We build welding and assembly fixtures, and we hold the work down on them by hand.
We need a heavy-duty hold-down clamp that becomes a permanent part of the fixture.

1. Volume is 5,000 a year. It is a mid-priced shop tool: cost matters, but not ahead of strength.
2. The foot is welded to our steel rails, on a pad 60 mm long and 30 mm wide, with room for a weld all round. We cut the arm to length and weld our own spindle holder to it. Both should take our ordinary MIG welding, without preheat or special care.
3. Locked, it holds at least 2,400 N pushing up on the arm, 40 mm ahead of the foot, without bending for good. Our nearest M6 spindle stands there; the spindle and its nut must not foul anything when the clamp opens.
4. One push of no more than 200 N gives at least 1,100 N of clamping force at that point. It then stays locked when let go, with no second action.
5. The arm reaches at least 60 mm ahead of the foot, with its underside at least 18 mm above the rail.
6. The arm opens at least 80 degrees and stays where it is left while the work is changed.
7. Locked, the clamp is no higher than 45 mm, so that a torch can pass over it, and no longer than 240 mm.
8. The hand stays at least 35 mm clear of the foot, on a grip that is easy to see.
9. It works indoors among spatter and grinding dust, about 200 strokes a shift for three years, with a drop of oil now and then.
10. It weighs no more than 400 g, because fixtures with many clamps are turned over by hand.

---

**What the load does to the linkage**

The brief's 2,400 N acts 40 mm ahead of the foot. I rate the clamp at 2,670 N there. The arm's pivot, A, sits 6 mm behind the front of the foot and 15 mm above the rail, so the lever is 46 mm and the moment is 123 N m. Everything else follows from how that moment gets into the foot.

The clamp must lock in one push and stay locked, so I use a four-bar toggle. The arm turns on the base at A. A second pivot, B, lies 19 mm from A on the arm's heel. From B a strut of two members, hinged at C, runs back to a fixed pivot D on the base. When B, C and D come into line the strut is at its longest, and just past that line the load itself holds it shut.

The strut's line passes 16.6 mm above A, so it carries 2,670 × 46 / 16.6 = 7,400 N. I size the pivots for 7,550 N. Pin A takes that and the load together, about 8,000 N.

**Where the handle goes**

The handle can belong to the rear member, C–D, or to the front one, B–C. C–D swings 62 degrees between locked and open. A handle running back from it would swing down by that angle, and D is only 32 mm above the rail: a point 50 mm behind D meets the rail after about 40 degrees. Standing the handle upright instead breaks the 45 mm height limit. So the handle is the front member. It has no pivot on the base; it rides on B and C, lies almost level when locked, and rises about 72 degrees on opening.

B–C is 25.5 mm and C–D is 19 mm. The handle's fork lands on two shoulders on the base, 24 mm above the rail, with C 0.8 mm past centre. This lets the arm rise again by about 0.1 degree, or 0.08 mm at the spindle, which is little preload to lose. Load from the work now presses the fork harder onto its stop.

Opening ends when the round ends of the links meet the top of the arm, at 91 degrees. Between the ends of travel, two curved spring washers at B press on the fork's cheeks, with an estimated 100 N each, to hold the arm where it is left.

**The arm**

The customer welds to the arm, so it is plain S355, 12.95 mm square. Two 2.5 mm strips of the same depth would be lighter. At 2,400 N the moment where the arm meets its heel is 2,400 × 22.1 = 53,000 N mm, and the strips' section modulus of 140 mm³ gives 379 MPa, above S355's 355 MPa yield. The solid bar has 362 mm³. Along its straight part the worst case is a spindle at the tip, where the same moment about A allows 1,600 N: 1,600 × 51.9 / 362 = 229 MPa.

I cut it from plate by laser with stock all round, then mill every face. The heel flares on top through a 20 mm radius to take its two bores. Underneath, the arm turns down into it through a corner of only 2 mm, and the heel's front is flush with the foot. A 24 mm radius there would be gentler, but it would dip below the brief's 18 mm for the first 7 mm ahead of the foot.

The corner leaves the heel 9.5 mm wide between its bores. At 2,670 N that neck carries a moment of 46,100 N mm and a pull of 5,930 N: 46,100 / 196 + 5,930 / 123 = 283 MPa, the highest in the arm but below yield. The surface of the corner itself sees more: with a notch factor of roughly 1.5 it reaches 283 × 1.5 = 425 MPa, past yield, so a thin skin there may yield at the first full load.

**The base**

The base needs two thin ears, a deep slot for the heel, a saddle that clears the fork's ends, and a lug for D. Milling all that from a 52 × 20 × 38 mm block cuts away a lot of steel 5,000 times a year. Building it up from plate puts welds beside the pivots. I choose an investment casting and mill only the faces that fit: the underside, the shoulders, the lug's flanks and the seats in the slot, where the model's casting still lacks stock for it. Both bores are reamed in the same set-up, because their distance sets the travel past centre.

The steel is 16MnCr5, normalised and not case-hardened, which gives a stronger casting than plain low-carbon steel. I pay for that in welding. Its carbon equivalent is about 0.16 + 1.15/6 + 0.95/5 = 0.54.

**Pivots that wear slowly**

If the links turned directly on 5 mm rivets at C, the rubbing pressure at full load would be 7,550 / (2 × 3 × 5) = 252 MPa, on soft steel. So hardened 100Cr6 bushes, 6.95 mm across, form the bearings, and the pressure there falls to 181 MPa. At B, C and D a rivet clamps the outer plates onto the ends of the bush, and the inner piece turns on it. At A the bush is pressed into the arm and turns on a bought dowel pin, ISO 8734, 5 m6 × 20.

The rivets are 23MnB4, cold headed and left unhardened so that they can be upset. They see 7,550 / (2 × 19.3) = 195 MPa in double shear, and pin A sees about 204 MPa.

**Fork, links and handle**

The fork is 2.5 mm S355 strip, cut and folded in a progressive die. Bearing pressure in its rivet holes is 7,550 / (2 × 2.5 × 4.96) = 304 MPa, the highest of the plates. Its cheeks are 13.4 mm apart at the pivots, but the rivet at D is 14.2 mm over its ends. Each cheek therefore steps out 1 mm behind C, which leaves 0.6 mm a side.

The two links are blanked from 3 mm S355 strip. A turned spacer on the bush at C keeps them 7 mm apart, astride the lug.

The shank is 14 × 2 mm S355 tube, coped and MIG welded to the fork's nose. A solid shank would add about 47 g and take the clamp to 403 g. A hand at the very end puts 178 × 82 / 199 = 73 MPa in the tube at the nose. The grip is a closed red TPE sleeve, injection moulded and stretched over a knurl. The steel parts are blackened and oiled; zinc would spoil the customer's welds.

**Putting it together**

1. Weld the shank to the fork, ream the rivet holes in line, then blacken.
2. Slip the short bush into the lug. Thread the links and spacer on the bush for C, set them over the lug, and rivet D.
3. Press one bush into the arm at A, slip another into the heel at B and lay the washers over its ends. Lower the heel between the ears and press in pin A.
4. Lower the fork over heel and links. The washers spread its cheeks by about 0.45 mm, and the rivets at B and C draw them back.
5. Push on the grip and oil the pivots. The bushes are greased as they go in.

**Check against the brief**

- Cost: not costed. The processes suit 5,000 a year.
- Pad: met. The foot is 47 × 20 mm, which leaves 6.5 mm at each end and 5 mm at each side for the weld.
- Welding: met for the arm, missed for the foot. The foot's steel needs special care: short runs that keep the pivots below about 180 °C. Whether it also needs preheat on a heavy rail is to be tested. The base must be cast in a steel without the chromium, which brings the carbon equivalent down to 0.16 + 1.15/6 = 0.35, and its saddle and ears worked out again for the lower strength. The heat that an unbroken weld brings to the pivots must be measured, and the pin and bushes tempered above it, at some cost in wear.
- Holding 2,400 N: to be proof-tested. The pivot stresses above are worked at 2,670 N or more, and the arm's at the same moment about A. Except in the rivets they lie below yield, though hole edges may bed in, and the skin of the arm's 2 mm corner may yield, at the first full load. The rivets' shear calls for a tensile yield of 195 / 0.58 = 336 MPa, which isn't shown for soft 23MnB4: the wire must be ordered to it, or the rivets made thicker. The holding force also depends on a weld all round to a stiff rail. On tacks or thin plate the saddle carries the toggle's moment alone, and I expect it to yield. The customer has yet to be asked how stiff the rails are.
- Spindle clearance: met on nominal sizes only. At full opening the links reach 39.7 mm ahead of A, which leaves 6.3 mm from the spindle's centre. An M6 nut needs 5.8 mm. The linkage's play and tolerances, and the error in welding on the holder, must be added up against the 0.5 mm left. If they exceed it, the arm needs an earlier stop, for which its 91 degrees leave room. Both stand between the fork's cheeks, 13.4 mm apart at the narrowest; a wider holder meets the cheeks about 3 mm above the arm. Near the tip the handle comes to rest some 10 mm above the arm, which limits how far a spindle may stand up there.
- Clamping force: to be tested. At 1,300 N the strut carries 3,600 N, and friction at each of B, C and D is roughly 3,600 × 0.15 × 3.5 mm = 1.9 N m. A hand force of 178 N at mid-grip gives 21 N m. The rest depends on the stiffness of the fixture.
- Staying locked: met, 0.8 mm past centre.
- Reach: met, 69.85 mm.
- Height under the arm: met, 20.6 mm along the straight part and 18.6 mm at the front of the foot, where the 2 mm corner turns down into the heel. The proof test must include that corner.
- Opening: met, 91 degrees. Staying where it is left: to be tested with the customer's spindle on the arm.
- Locked size: met, 212 mm long and about 38 mm high.
- Hand clearance: met. Locked, the grip starts about 39 mm behind the lug, the rearmost point of the base, and opening lifts it further away. It is red.
- Three years of use: to be tested among spatter and grinding dust, which nothing in the model keeps out of the pivots or off the shoulders, with the retempered pin and bushes, after the foot has been welded without a break, because that heat also drives out grease. To renew worn parts at B, C or D, the rivets have to be drilled out.
- Mass: met, 356 g.

I have not yet put the new base steel, the casting's stock in the slot, the stronger rivets or the retempered pin and bushes into the model that follows, and I won't release the clamp without them.

design.py (build123d, millimetres) builds the pieces and their assembly, and ends with product, the parts list, where each made piece names the folder of its shop programs. Its other words: bodies: what moves as one, the first standing still; joins: how the copies of a body hold; joints: a tree, each at 0 in the pose drawn; holds_by: the pair that keeps a setting, or hand, or load; flexible: thin and springy; stops: copies that meet at the end of a range; loops: pins that close a linkage; order: each copy with the way it comes from, and how far; show: about six seconds of the product at work; stands: false if it is held, hung or bolted down; mounted: what a wall, door or bench holds; set: formed after fitting; in_place: wound, tied or threaded where it sits; yearly: how many are made in a year; spec: the ratings, loads, sizes and flows of such a product; tolerances: datums, sizes and fits that matter, by piece.

FILE: design.py
"""Heavy duty horizontal hold-down toggle clamp with a weld-on base and a solid bar."""
import math

from build123d import *


# Four-bar linkage, in side view (x, z). Pivots: A base-bar, B bar-fork, C fork-links, D links-base.
PIVOT_A, PIVOT_D = Vector(6, 15), Vector(41, 32)
A_TO_B, B_TO_C, C_TO_D = 19, 25.5, 19
HEEL_ANGLE = 120  # from A to B, with the bar level
BAR_LIFT = 26
BAR_EASE = 0.1  # past centre the bar lifts again by this angle

# Pivots. At B, C and D a rivet clamps a hardened bush between the outer plates, and the inner piece turns on the bush.
# At A the bush is pressed into the bar and turns on a pin.
PIN_D, PIN_L, PIN_C = 5, 20, 0.8  # dowel pin ISO 8734, 5 m6 x 20
PIN_SEAT_D = 4.98  # reamed, a press fit for ISO 8734 5 m6
BUSH_D, BUSH_BORE, BUSH_LEAD, BUSH_LEAD_L = 6.95, 5.07, 0.2, 0.4  # pressing in closes the bore by 0.02
BEARING_D, BUSH_SEAT_D = 7, 6.92  # reamed, to turn on a bush and to hold one
WASHER_D, WASHER_BORE, WASHER_T = 12, 7.4, 0.5  # DIN 137 A7, on the ends of the bush at B, for pivot friction
WASHER_FREE = 0.95  # its height once it has been pressed flat; the cheek squeezes it by 0.2, about 100 N

# Base
BASE_L, BASE_W, SHOULDER_H = 47, 20, 24
EAR_R, SADDLE_R, SADDLE_ANGLE = 6, 12, 33
SLOT_W, SLOT_FLOOR, SLOT_R = 13.5, 8, 1
RUNOUT_X, RUNOUT_R = 15, 16  # the floor of the slot curves up into the saddle
LUG_W, LUG_R, LUG_BACK_R, LUG_LEAN = 6.8, 6, 11, 10
PANEL_AT, PANEL_L, PANEL_H, PANEL_R, PANEL_DEPTH = (24, 6.5), 16.5, 8.5, 1.5, 0.5
CAST_R = 1
CAST_STOCK, FOOT_STOCK = 0.5, 1

# Clamping bar
BAR, BAR_REACH, UNDER_BAR = 12.95, 69.85, 20.6
HEEL_R, TOP_BLEND_R, THROAT_R, BAR_EDGE = 6.4, 20, 2, 0.3
SPOT_D, SPOT_DEPTH = 13, 0.5  # seats of the spring washers, under the ends of the fork

# Fork and links
STRIP, BEND_R = 2.5, 4
FORK_H, FORK_GAP, FORK_L = 13, 13.4, 63.5
STEP_AT, STEP_OUT, STEP_ANGLE = 32.5, 1, 12  # the cheeks step out to pass over the rivet
TAPER_ANGLE, NOSE_FLAT = 20, 3
DRAIN_D = 3  # in the nose, to drain the shank
LINK_W, LINK_T = 12, 3
SPACER_D, SPACER_W, SPACER_EDGE = 11, 7, 0.3
SPACER_BORE = 7.1  # slips over a bush

# Rivets: a head on the far side, and the near end upset to the same shape
RIVET_D, RIVET_SEAT_D = 4.96, 5
HEAD_D, HEAD_H, HEAD_R = 5.8, 0.6, 0.3
FORK_MARK, LINK_MARK = (1.5, 0.2), (3, 1)  # diameter and depth of the punch's dimple

# Handle, measured from B
SHANK_D = 14
SHANK_WALL, SHANK_END, SHANK_LEAD, COPE_DEPTH = 2, 139, 0.8, 2.5
WELD_BEVEL = 1.5  # above and below, where the shank stands proud of the fork
BEAD_D, BEAD_L = 16, 8
KNURL_L = 18  # on the end of the shank, to keep the grip on
GRIP_FROM, GRIP_TO, GRIP_MOUTH_D, GRIP_END_D, GRIP_END_R, GRIP_RIM_R = 95, 145.5, 16.8, 18, 7, 0.6
GRIP_STRETCH, GRIP_DRAFT, GRIP_CAP = 0.3, 0.5, 2.5  # the stretch at its mouth, growing inward

# Ratings in newtons, locked. LOAD_ARM ahead of A is about the nearest place where an M6 spindle and its nut clear the
# links at full opening. There the toggle carries 7550; holding falls to 1600 at the bar's tip.
HOLDING_N, CLAMPING_N, HAND_N, LOAD_ARM = 2670, 1300, 178, 46


def polar(radius, angle):
    return Vector(radius, 0).rotate(Axis.Z, angle)


def heading(v):
    return math.degrees(math.atan2(v.Y, v.X))


HEEL_B = polar(A_TO_B, HEEL_ANGLE)  # B in the bar, whose origin is A
BAR_TIP = -PIVOT_A.X - BAR_REACH
BAR_BOTTOM = UNDER_BAR - PIVOT_A.Y
BAR_TOP = BAR_BOTTOM + BAR
LINKS_W, FORK_W = SPACER_W + 2 * LINK_T, FORK_GAP + 2 * STRIP
WASHER_SEAT = BAR / 2 - SPOT_DEPTH
MID_R, NOSE_R = BEND_R + STRIP / 2, BEND_R + STRIP
SHANK_FROM = FORK_L - COPE_DEPTH


def base_casting():
    """The base as cast, with stock on its underside, its shoulders and the flanks of its lug."""
    top = SHOULDER_H + CAST_STOCK
    saddle = PIVOT_A + polar(EAR_R + SADDLE_R, SADDLE_ANGLE)
    ear_end = PIVOT_A + polar(EAR_R, SADDLE_ANGLE)
    lip = (saddle.X + math.sqrt(SADDLE_R**2 - (saddle.Y - top) ** 2), top)
    with BuildPart() as base:
        with BuildSketch(Plane.XZ):  # block with ears and saddle
            with BuildLine():
                Polyline(lip, (BASE_L, top), (BASE_L, -FOOT_STOCK), (0, -FOOT_STOCK), (0, PIVOT_A.Y))
                RadiusArc((0, PIVOT_A.Y), ear_end, EAR_R)
                RadiusArc(ear_end, lip, -SADDLE_R)
            make_face()
        extrude(amount=BASE_W / 2, both=True)
        fillet(base.edges().filter_by_position(Axis.Z, 0, top + 1), CAST_R)
        with BuildSketch(Plane.XZ), Locations((RUNOUT_X, SLOT_FLOOR + RUNOUT_R)):  # slot for the heel
            Circle(RUNOUT_R)
            Rectangle(2 * RUNOUT_X, 2 * RUNOUT_R, align=(Align.MAX, Align.CENTER))
        extrude(amount=SLOT_W / 2, both=True, mode=Mode.SUBTRACT)
        fillet(base.edges(Select.LAST), SLOT_R)
        with BuildPart() as lug:  # carries pivot D
            with BuildSketch(Plane.XZ):
                with BuildLine():
                    crown = CenterArc(PIVOT_D, LUG_R, 180 - LUG_LEAN, LUG_LEAN - 90)
                    back = JernArc(crown @ 1, (1, 0), LUG_BACK_R, -180)
                    front = PolarLine(crown @ 0, LUG_BACK_R, -90 - LUG_LEAN)
                    Line(front @ 1, back @ 1)
                make_face()
            extrude(amount=LUG_W / 2 + CAST_STOCK, both=True)
            fillet(lug.faces().filter_by(Axis.Y).edges(), CAST_R)
        shoulder_edges = base.edges().filter_by(Axis.X).filter_by_position(Axis.Z, SHOULDER_H, top + CAST_STOCK)
        fillet(shoulder_edges.filter_by_position(Axis.Y, -LUG_W, LUG_W), CAST_STOCK)  # root of the lug
        with BuildSketch(Plane.XZ.offset(BASE_W / 2)), Locations(PANEL_AT):  # marking panel
            RectangleRounded(PANEL_L, PANEL_H, PANEL_R)
        extrude(amount=-PANEL_DEPTH, taper=45, mode=Mode.SUBTRACT)
    return base.part


def make_base():
    with BuildPart() as base:
        add(base_casting())
        split(bisect_by=Plane.XY)  # plain underside, to be welded to the jig
        with BuildSketch(Plane.XY.offset(SHOULDER_H)), GridLocations(0, LUG_W + BASE_W, 1, 2):  # shoulders and lug flanks
            Rectangle(2 * BASE_L, BASE_W, align=(Align.MIN, Align.CENTER))
        extrude(amount=SHOULDER_H, mode=Mode.SUBTRACT)
        for pivot, d in ((PIVOT_A, PIN_SEAT_D), (PIVOT_D, BEARING_D)):
            with Locations(Plane.XZ * Pos(pivot)):
                Hole(d / 2)
    return base.part


def bar_outline(stock=0):
    """The side of the bar, clockwise from the top of its tip."""
    top_angle = math.degrees(math.asin((BAR_TOP + TOP_BLEND_R - HEEL_B.Y) / (TOP_BLEND_R + HEEL_R)))
    blend = HEEL_B + polar(TOP_BLEND_R + HEEL_R, 180 - top_angle)
    heel_r, tip, front = HEEL_R + stock, BAR_TIP - stock, -PIVOT_A.X - stock
    back = polar(heel_r, HEEL_ANGLE - 90)
    with BuildLine() as outline:
        top = Line((tip, BAR_TOP + stock), (blend.X, BAR_TOP + stock))
        rise = RadiusArc(top @ 1, HEEL_B + polar(heel_r, 180 - top_angle), stock - TOP_BLEND_R)
        RadiusArc(rise @ 1, HEEL_B + back, heel_r)
        Line(HEEL_B + back, back)
        toe = RadiusArc(back, (0, -heel_r), heel_r)
        turn = RadiusArc(toe @ 1, (front, PIVOT_A.X - HEEL_R), -front)
        flush = Line(turn @ 1, (front, BAR_BOTTOM - THROAT_R))  # with the front of the foot
        under = RadiusArc(flush @ 1, (-PIVOT_A.X - THROAT_R, BAR_BOTTOM - stock), stock - THROAT_R)
        Polyline(under @ 1, (tip, BAR_BOTTOM - stock), top @ 0)
    return outline.line


def make_bar():
    with BuildPart() as bar:
        with BuildSketch(Plane.XZ):
            make_face(bar_outline().edges())
        extrude(amount=BAR / 2, both=True)
        chamfer(bar.faces().filter_by(Axis.Y).edges(), BAR_EDGE)
        for side in (1, -1):
            with BuildSketch(Plane.XZ.offset(side * WASHER_SEAT)), Locations(HEEL_B):
                Circle(SPOT_D / 2)
            extrude(amount=side * SPOT_DEPTH, mode=Mode.SUBTRACT)
        for pivot, d in ((Vector(), BUSH_SEAT_D), (HEEL_B, BEARING_D)):
            with Locations(Plane.XZ * Pos(pivot)):
                Hole(d / 2)
    return bar.part


def fork_folds():
    """Half of the fork, from the middle of its nose to B: each straight, and the bend that follows it (+ is inward)."""
    step, taper = math.radians(STEP_ANGLE), math.radians(TAPER_ANGLE)
    step_l = (STEP_OUT - 2 * MID_R * (1 - math.cos(step))) / math.sin(step)
    taper_l = ((FORK_GAP + STRIP - NOSE_FLAT) / 2 + STEP_OUT - MID_R) / math.sin(taper)
    belly_l = FORK_L - STRIP / 2 - MID_R - taper_l * math.cos(taper) - step_l * math.cos(step) - 2 * MID_R * math.sin(step) - STEP_AT
    return [(NOSE_FLAT / 2, 90 - TAPER_ANGLE), (taper_l, TAPER_ANGLE), (belly_l, STEP_ANGLE), (step_l, -STEP_ANGLE)]


def make_fork():
    with BuildPart() as fork:
        with BuildSketch():  # in plan
            with BuildLine():
                point, way = (FORK_L - STRIP / 2, 0), (0, 1)
                for straight, angle in fork_folds():
                    bend = JernArc(PolarLine(point, straight, direction=way) @ 1, way, MID_R, angle)
                    point, way = bend @ 1, bend % 1
                PolarLine(point, STEP_AT + FORK_H / 2, 180)
            trace(line_width=STRIP)
            mirror(about=Plane.XZ)
        extrude(amount=FORK_H / 2, both=True)
        with BuildSketch(Plane.XZ):  # round ends about B
            Rectangle(FORK_H, FORK_H, align=(Align.MAX, Align.CENTER))
            Circle(FORK_H / 2, mode=Mode.SUBTRACT)
        extrude(amount=FORK_GAP, both=True, mode=Mode.SUBTRACT)
        with Locations(Plane.XZ), Locations((0, 0), (B_TO_C, 0)):
            Hole(RIVET_SEAT_D / 2)
        with Locations(Plane.YZ.offset(FORK_L)):
            Hole(DRAIN_D / 2, 2 * STRIP)
    return fork.part


def make_shank():
    with BuildPart() as shank:
        with BuildSketch(Plane.YZ.offset(SHANK_FROM)):
            Circle(SHANK_D / 2)
            Circle(SHANK_D / 2 - SHANK_WALL, mode=Mode.SUBTRACT)
        extrude(amount=SHANK_END - SHANK_FROM)
        chamfer(shank.faces().sort_by(Axis.X)[-1].outer_wire().edges(), SHANK_LEAD)
        with BuildSketch(), Locations((FORK_L - NOSE_R, 0)):  # coped to the fork's nose
            SlotCenterToCenter(NOSE_FLAT, 2 * NOSE_R, rotation=90)
        extrude(amount=SHANK_D, both=True, mode=Mode.SUBTRACT)
        with BuildSketch(Plane.XZ), Locations((SHANK_FROM, 0)), GridLocations(0, SHANK_D, 1, 2):  # bevels for the weld
            RegularPolygon(COPE_DEPTH + WELD_BEVEL, 4)
        extrude(amount=SHANK_D, both=True, mode=Mode.SUBTRACT)
    return shank.part


def make_bead():
    """The weld: it fills the shank's bevels, laps the edges of the fork and runs round its nose as a fillet."""
    front, rear, root = FORK_L - BEAD_L / 2, FORK_L + BEAD_L / 2, SHANK_D / 2 - WELD_BEVEL
    with BuildPart() as bead:
        with BuildSketch():
            with BuildLine():
                crown = ThreePointArc((front, FORK_H / 2), (FORK_L, BEAD_D / 2), (rear, FORK_H / 2))
                Polyline(crown @ 1, (rear, root), (front, root), crown @ 0)
            make_face()
        revolve(axis=Axis.X)
        for radius, high in ((NOSE_R, FORK_H), (BEND_R, BEAD_D)):  # the nose, and the room inside it
            with BuildSketch(), Locations((FORK_L - NOSE_R, 0)):
                SlotCenterToCenter(NOSE_FLAT, 2 * radius, rotation=90)
            extrude(amount=high / 2, both=True, mode=Mode.SUBTRACT)
        add(make_shank(), mode=Mode.SUBTRACT)
    return bead.part


def grip_bore(depth):
    """The radius of the grip's bore, so far from its mouth."""
    return (SHANK_D - GRIP_STRETCH) / 2 - depth * math.tan(math.radians(GRIP_DRAFT))


def make_grip():
    length = GRIP_TO - GRIP_FROM
    depth = length - GRIP_CAP
    with BuildPart() as grip:
        with BuildSketch(Plane.XZ) as section:
            Polygon((grip_bore(0), 0), (GRIP_MOUTH_D / 2, 0), (GRIP_END_D / 2, length), (0, length),
                    (0, depth), (grip_bore(depth), depth), align=None)
            corners = section.vertices().filter_by(lambda v: v.X > 0).sort_by(Axis.Y)
            fillet(corners[-1], GRIP_END_R)
            fillet(corners[-2], GRIP_TO - GRIP_CAP - SHANK_END)
            fillet(section.vertices().group_by(Axis.Y)[0].sort_by(Axis.X)[-1], GRIP_RIM_R)
        revolve(axis=Axis.Z)
    return grip.part


def make_link():
    with BuildPart() as link:
        with BuildSketch():
            SlotCenterPoint((C_TO_D / 2, 0), (C_TO_D, 0), LINK_W)
            Circle(RIVET_SEAT_D / 2, mode=Mode.SUBTRACT)
            with Locations((C_TO_D, 0)):
                Circle(BEARING_D / 2, mode=Mode.SUBTRACT)
        extrude(amount=LINK_T / 2, both=True)
    return link.part


def bush(length):
    with BuildPart() as sleeve:
        Cylinder(BUSH_D / 2, length)
        for end in sleeve.faces().filter_by(Axis.Z):
            chamfer(end.edges(), BUSH_LEAD, BUSH_LEAD_L, reference=end)
        Hole(BUSH_BORE / 2)
    return sleeve.part


def make_pivot_bush():
    return bush(FORK_GAP)


def make_lug_bush():
    return bush(SPACER_W)


def make_spacer():
    with BuildPart() as spacer:
        Cylinder(SPACER_D / 2, SPACER_W)
        chamfer(spacer.edges().filter_by(GeomType.CIRCLE), SPACER_EDGE)
        Hole(SPACER_BORE / 2)
    return spacer.part


def rivet(grip, mark_d, mark_depth):
    end = grip / 2 + HEAD_H
    with BuildPart() as pin:
        with BuildSketch(Plane.XZ) as section:
            Polygon((0, 0), (RIVET_D / 2, 0), (RIVET_D / 2, grip / 2), (HEAD_D / 2, grip / 2), (HEAD_D / 2, end),
                    (mark_d / 2, end), (0, end - mark_depth), align=None)
            fillet(section.vertices().group_by(Axis.Y)[-1].sort_by(Axis.X)[-1], HEAD_R)
        revolve(axis=Axis.Z)
        mirror(about=Plane.XY)
    return pin.part


def make_fork_rivet():
    return rivet(FORK_W, *FORK_MARK)


def make_link_rivet():
    return rivet(LINKS_W, *LINK_MARK)


def make_pin():
    with BuildPart() as pin:
        with Locations((0, 0, PIN_C)):
            Cylinder(PIN_D / 2, PIN_L - PIN_C, align=(Align.CENTER, Align.CENTER, Align.MIN))
        fillet(pin.edges().sort_by(Axis.Z)[-1], 0.08 * PIN_D)  # the end that is struck
        Cone(PIN_D / 2 - PIN_C * math.tan(math.radians(15)), PIN_D / 2, PIN_C, align=(Align.CENTER, Align.CENTER, Align.MIN))  # the lead
    return pin.part


def make_washer():
    with BuildPart() as washer:  # drawn free
        with BuildSketch(Plane.YZ):
            with BuildLine():
                under, over = (SagittaArc((-WASHER_D / 2, z), (WASHER_D / 2, z), WASHER_FREE - WASHER_T) for z in (0, WASHER_T))
                Line(under @ 0, over @ 0)
                Line(under @ 1, over @ 1)
            make_face()
        extrude(amount=WASHER_D, both=True)
        Cylinder(WASHER_D / 2, WASHER_D, mode=Mode.INTERSECT)
        Hole(WASHER_BORE / 2)
    return washer.part


PIVOT_B = PIVOT_A + polar(A_TO_B, HEEL_ANGLE - BAR_LIFT)
B_TO_D = (PIVOT_D - PIVOT_B).length
HANDLE_LIFT = heading(PIVOT_D - PIVOT_B) + math.degrees(math.acos((B_TO_C**2 + B_TO_D**2 - C_TO_D**2) / (2 * B_TO_C * B_TO_D)))
PIVOT_C = PIVOT_B + polar(B_TO_C, HANDLE_LIFT)
LOAD_POINT = PIVOT_A + Vector(-LOAD_ARM, BAR_BOTTOM).rotate(Axis.Z, -BAR_LIFT)

# The angle between bar and handle. Locked: the fork lies on the shoulders, with C 0.8 past centre. Open: the links meet the bar.
TO_SHOULDER = Vector(BASE_L, SHOULDER_H) - PIVOT_A - HEEL_B
LOCKED = heading(TO_SHOULDER) + math.degrees(math.asin(FORK_H / 2 / TO_SHOULDER.length)) + BAR_EASE - BAR_LIFT - HANDLE_LIFT
OPEN = 180 - math.degrees(math.asin((BAR_TOP + LINK_W / 2 - HEEL_B.Y) / B_TO_C)) - BAR_LIFT - HANDLE_LIFT


def at(pivot, y=0):
    return [pivot.X, y, pivot.Y]


if __name__ == "__main__":
    ACROSS = Rot(X=90)
    handle = Location(at(PIVOT_B), (0, -HANDLE_LIFT, 0))
    link = Rot(Y=-heading(PIVOT_C - PIVOT_D)) * ACROSS * make_link()
    pivot_bush, fork_rivet, washer = make_pivot_bush(), make_fork_rivet(), make_washer()
    assembly = Compound(children=[
        Location() * make_base(),  # Base-1
        Location(at(PIVOT_A), (0, BAR_LIFT, 0)) * make_bar(),  # Bar-1
        handle * make_fork(),  # Fork-1
        handle * make_shank(),  # Shank-1
        handle * make_bead(),  # Weld bead-1
        handle * Location((GRIP_FROM, 0, 0), (0, 90, 0)) * make_grip(),  # Grip-1
        *[Location(at(PIVOT_D, side * (SPACER_W + LINK_T) / 2)) * link for side in (-1, 1)],  # Link
        Location(at(PIVOT_C)) * ACROSS * make_spacer(),  # Spacer-1
        *[Location(at(pivot)) * ACROSS * pivot_bush for pivot in (PIVOT_A, PIVOT_B, PIVOT_C)],  # Pivot bush
        Location(at(PIVOT_D)) * ACROSS * make_lug_bush(),  # Lug bush-1
        Location(at(PIVOT_A, PIN_L / 2)) * ACROSS * make_pin(),  # Pivot pin-1
        *[Location(at(PIVOT_B, side * WASHER_SEAT), (-90 * side, 0, 0)) * washer for side in (-1, 1)],  # Spring washer
        *[Location(at(pivot)) * ACROSS * fork_rivet for pivot in (PIVOT_B, PIVOT_C)],  # Fork rivet
        Location(at(PIVOT_D)) * ACROSS * make_link_rivet(),  # Link rivet-1
    ])

BLACK = "blackened steel"
NEAR, FAR = [0, -1, 0], [0, 1, 0]
product = {
    "name": "Heavy duty horizontal hold-down toggle clamp",
    "yearly": 5000,
    "pieces": {
        "Base": {"folder": "base", "material": "case-hardening steel 16MnCr5", "finish": BLACK},
        "Bar": {"folder": "bar", "material": "structural steel S355", "finish": BLACK},
        "Fork": {"folder": "fork", "material": "structural steel S355", "finish": BLACK},
        "Shank": {"folder": "shank", "material": "structural steel S355", "finish": BLACK},
        "Grip": {"folder": "grip", "material": "TPE", "finish": "#c81e2d plastic"},
        "Link": {"folder": "link", "material": "structural steel S355", "finish": BLACK},
        "Spacer": {"folder": "spacer", "material": "free-cutting steel 11SMnPb30", "finish": BLACK},
        "Pivot bush": {"folder": "pivot_bush", "material": "bearing steel 100Cr6", "finish": BLACK},
        "Lug bush": {"folder": "lug_bush", "material": "bearing steel 100Cr6", "finish": BLACK},
        "Fork rivet": {"folder": "fork_rivet", "material": "bolt steel 23MnB4", "finish": BLACK, "set": True},
        "Link rivet": {"folder": "link_rivet", "material": "bolt steel 23MnB4", "finish": BLACK, "set": True},
        "Pivot pin": {"bought": "hardened dowel pin 5 m6 x 20, steel, ISO 8734", "material": "hardened steel, 60 HRC", "finish": BLACK, "grams": 3.08},
        "Spring washer": {"bought": "curved spring washer DIN 137 A7, 7.4 x 12 x 0.5", "material": "spring steel",
                          "finish": BLACK, "grams": 0.27, "flexible": True},
        "Weld bead": {"bought": "MIG filler wire ISO 14341 G3Si1, drawn as it is laid down", "material": "structural steel S355", "finish": BLACK},
    },
    "bodies": {
        "base": ["Base-1", "Pivot pin-1"],
        "bar": ["Bar-1", "Pivot bush-1", "Spring washer-1", "Spring washer-2"],
        "handle": ["Fork-1", "Shank-1", "Weld bead-1", "Grip-1", "Pivot bush-2", "Pivot bush-3", "Fork rivet-1", "Fork rivet-2"],
        "links": ["Link-1", "Link-2", "Spacer-1", "Lug bush-1", "Link rivet-1"],
    },
    "joins": [
        ["Shank-1", "Fork-1", "weld"],  # MIG all round: 2.5 fillets at the sides, bevel welds above and below
        ["Weld bead-1", "Shank-1", "weld"], ["Weld bead-1", "Fork-1", "weld"],
        ["Grip-1", "Shank-1", "press"],  # stretched over the knurl
        ["Pivot pin-1", "Base-1", "press"], ["Pivot bush-1", "Bar-1", "press"],
        ["Fork rivet-1", "Fork-1", "stake"], ["Fork rivet-2", "Fork-1", "stake"],
        ["Link rivet-1", "Link-1", "stake"], ["Link rivet-1", "Link-2", "stake"],
    ],
    "joints": [
        {"name": "bar", "type": "hinge", "on": "base", "moves": "bar", "at": at(PIVOT_A), "axis": FAR},
        {"name": "handle", "type": "hinge", "on": "bar", "moves": "handle", "at": at(PIVOT_B), "axis": NEAR, "range": [LOCKED, OPEN],
         "holds_by": ["Spring washer-1", "Fork-1"]},  # both washers press on the cheeks; one is named
        {"name": "links", "type": "hinge", "on": "base", "moves": "links", "at": at(PIVOT_D), "axis": FAR},
    ],
    "loops": [{"between": ["handle", "links"], "at": at(PIVOT_C), "axis": FAR}],
    "stops": [
        {"joint": "handle", "at": LOCKED, "between": ["Fork-1", "Base-1"]},  # past centre: the work presses it onto this stop
        {"joint": "handle", "at": OPEN, "between": ["Link-1", "Bar-1"]},  # both links meet the bar; one is named
    ],
    "order": [  # each bush is greased before its pin goes in; the grease is not drawn
        {"put": ["Base-1"]},
        {"put": ["Lug bush-1"], "from": NEAR, "travel": 20},
        {"group": "links", "steps": [  # loose on their bush, which keeps them in line while D is riveted
            {"put": ["Link-2"]},
            {"put": ["Pivot bush-3"], "from": NEAR, "travel": 10},
            {"put": ["Spacer-1"], "from": NEAR, "travel": 15},
            {"put": ["Link-1"], "from": NEAR, "travel": 10}]},
        {"put": ["@links"], "from": [0, 0, 1], "travel": 30},
        {"put": ["Link rivet-1"], "from": FAR, "travel": 25},
        {"group": "bar", "steps": [
            {"put": ["Bar-1"]},
            {"put": ["Pivot bush-1", "Pivot bush-2"], "from": NEAR, "travel": 20},  # at A to a stop, equally proud on both sides
            {"put": ["Spring washer-1"], "from": NEAR, "travel": 10},  # pressed flat once, then laid over the bush's ends, bow outward
            {"put": ["Spring washer-2"], "from": FAR, "travel": 10}]},
        {"put": ["@bar"], "from": [0, 0, 1], "travel": 50},
        {"put": ["Pivot pin-1"], "from": NEAR, "travel": 25},
        {"group": "handle", "steps": [
            {"put": ["Fork-1"]},
            {"put": ["Shank-1"], "from": at(polar(1, HANDLE_LIFT)), "travel": 15},
            {"put": ["Weld bead-1"], "in_place": "poured"}]},  # laid down molten
        # Reamed and blackened after welding. The cheeks spring apart as they ride up the washers' bows; the rivets draw them onto the bushes.
        {"put": ["@handle"], "from": [0, 0, 1], "travel": 60},
        {"put": ["Fork rivet-1", "Fork rivet-2"], "from": FAR, "travel": 25},
        {"put": ["Grip-1"], "from": at(polar(1, HANDLE_LIFT)), "travel": 55},
    ],
    "show": [
        {"move": {"handle": OPEN}, "seconds": 1.5},
        {"move": {"handle": LOCKED}, "seconds": 2.5},
        {"move": {"handle": LOCKED}, "seconds": 0.8},
        {"move": {"handle": 0}, "seconds": 1.2},
    ],
    "tolerances": {  # pivot centres and stop shoulders set the travel past centre; the widths set side play and the washers' squeeze
        "Base": {"datums": [[BASE_L / 2, 0, 0], at(PIVOT_A, BASE_W / 2 - CAST_R)],
                 "features": [{"at": at(PIVOT_D), "size": "H7", "position": 0.1},
                              {"at": [PIVOT_D.X, LUG_W, SHOULDER_H], "place": 0.1},
                              *[{"at": at(PIVOT_A + Vector(0, -BUSH_D / 2), side * SLOT_W / 2), "place": 0.03} for side in (1, -1)]]},
        "Bar": {"datums": [[BAR_TIP / 2, BAR / 2, BAR_BOTTOM + BAR / 2], [0, 0, 0]],
                "features": [{"at": at(HEEL_B), "size": "H7", "position": 0.1},
                             *[{"at": at(HEEL_B + Vector(0, -WASHER_D / 2), side * WASHER_SEAT), "place": 0.05} for side in (1, -1)]]},
        **{piece: {"datums": [[(BUSH_D + BUSH_BORE) / 4, 0, -length / 2]],
                   "features": [{"at": [(BUSH_D + BUSH_BORE) / 4, 0, length / 2], "place": 0.02}]}
           for piece, length in (("Pivot bush", FORK_GAP), ("Lug bush", SPACER_W))},
    },
    "stands": False,
    "mounted": ["Base-1"],  # the rating holds with its foot welded all round to a stiff jig, which backs the saddle
    "spec": {
        "size": [196, 20.4, 105],  # partly open; locked it is 212 long and 38 high
        "grams": 356,
        "mates": [["Base-1", "weld-on foot"], ["Bar-1", "weld-on spindle holder"]],  # plain faces, to no standard
        "work": [{"drive": "handle", "by": "hand", "out": "bar", "travel": 90, "newtons": CLAMPING_N * LOAD_ARM}],
        "loads": [{"on": "Bar-1", "newtons": HOLDING_N, "way": at(polar(1, 90 - BAR_LIFT)), "at": at(LOAD_POINT)},
                  {"joint": "handle", "newtons": HAND_N}],
    },
}
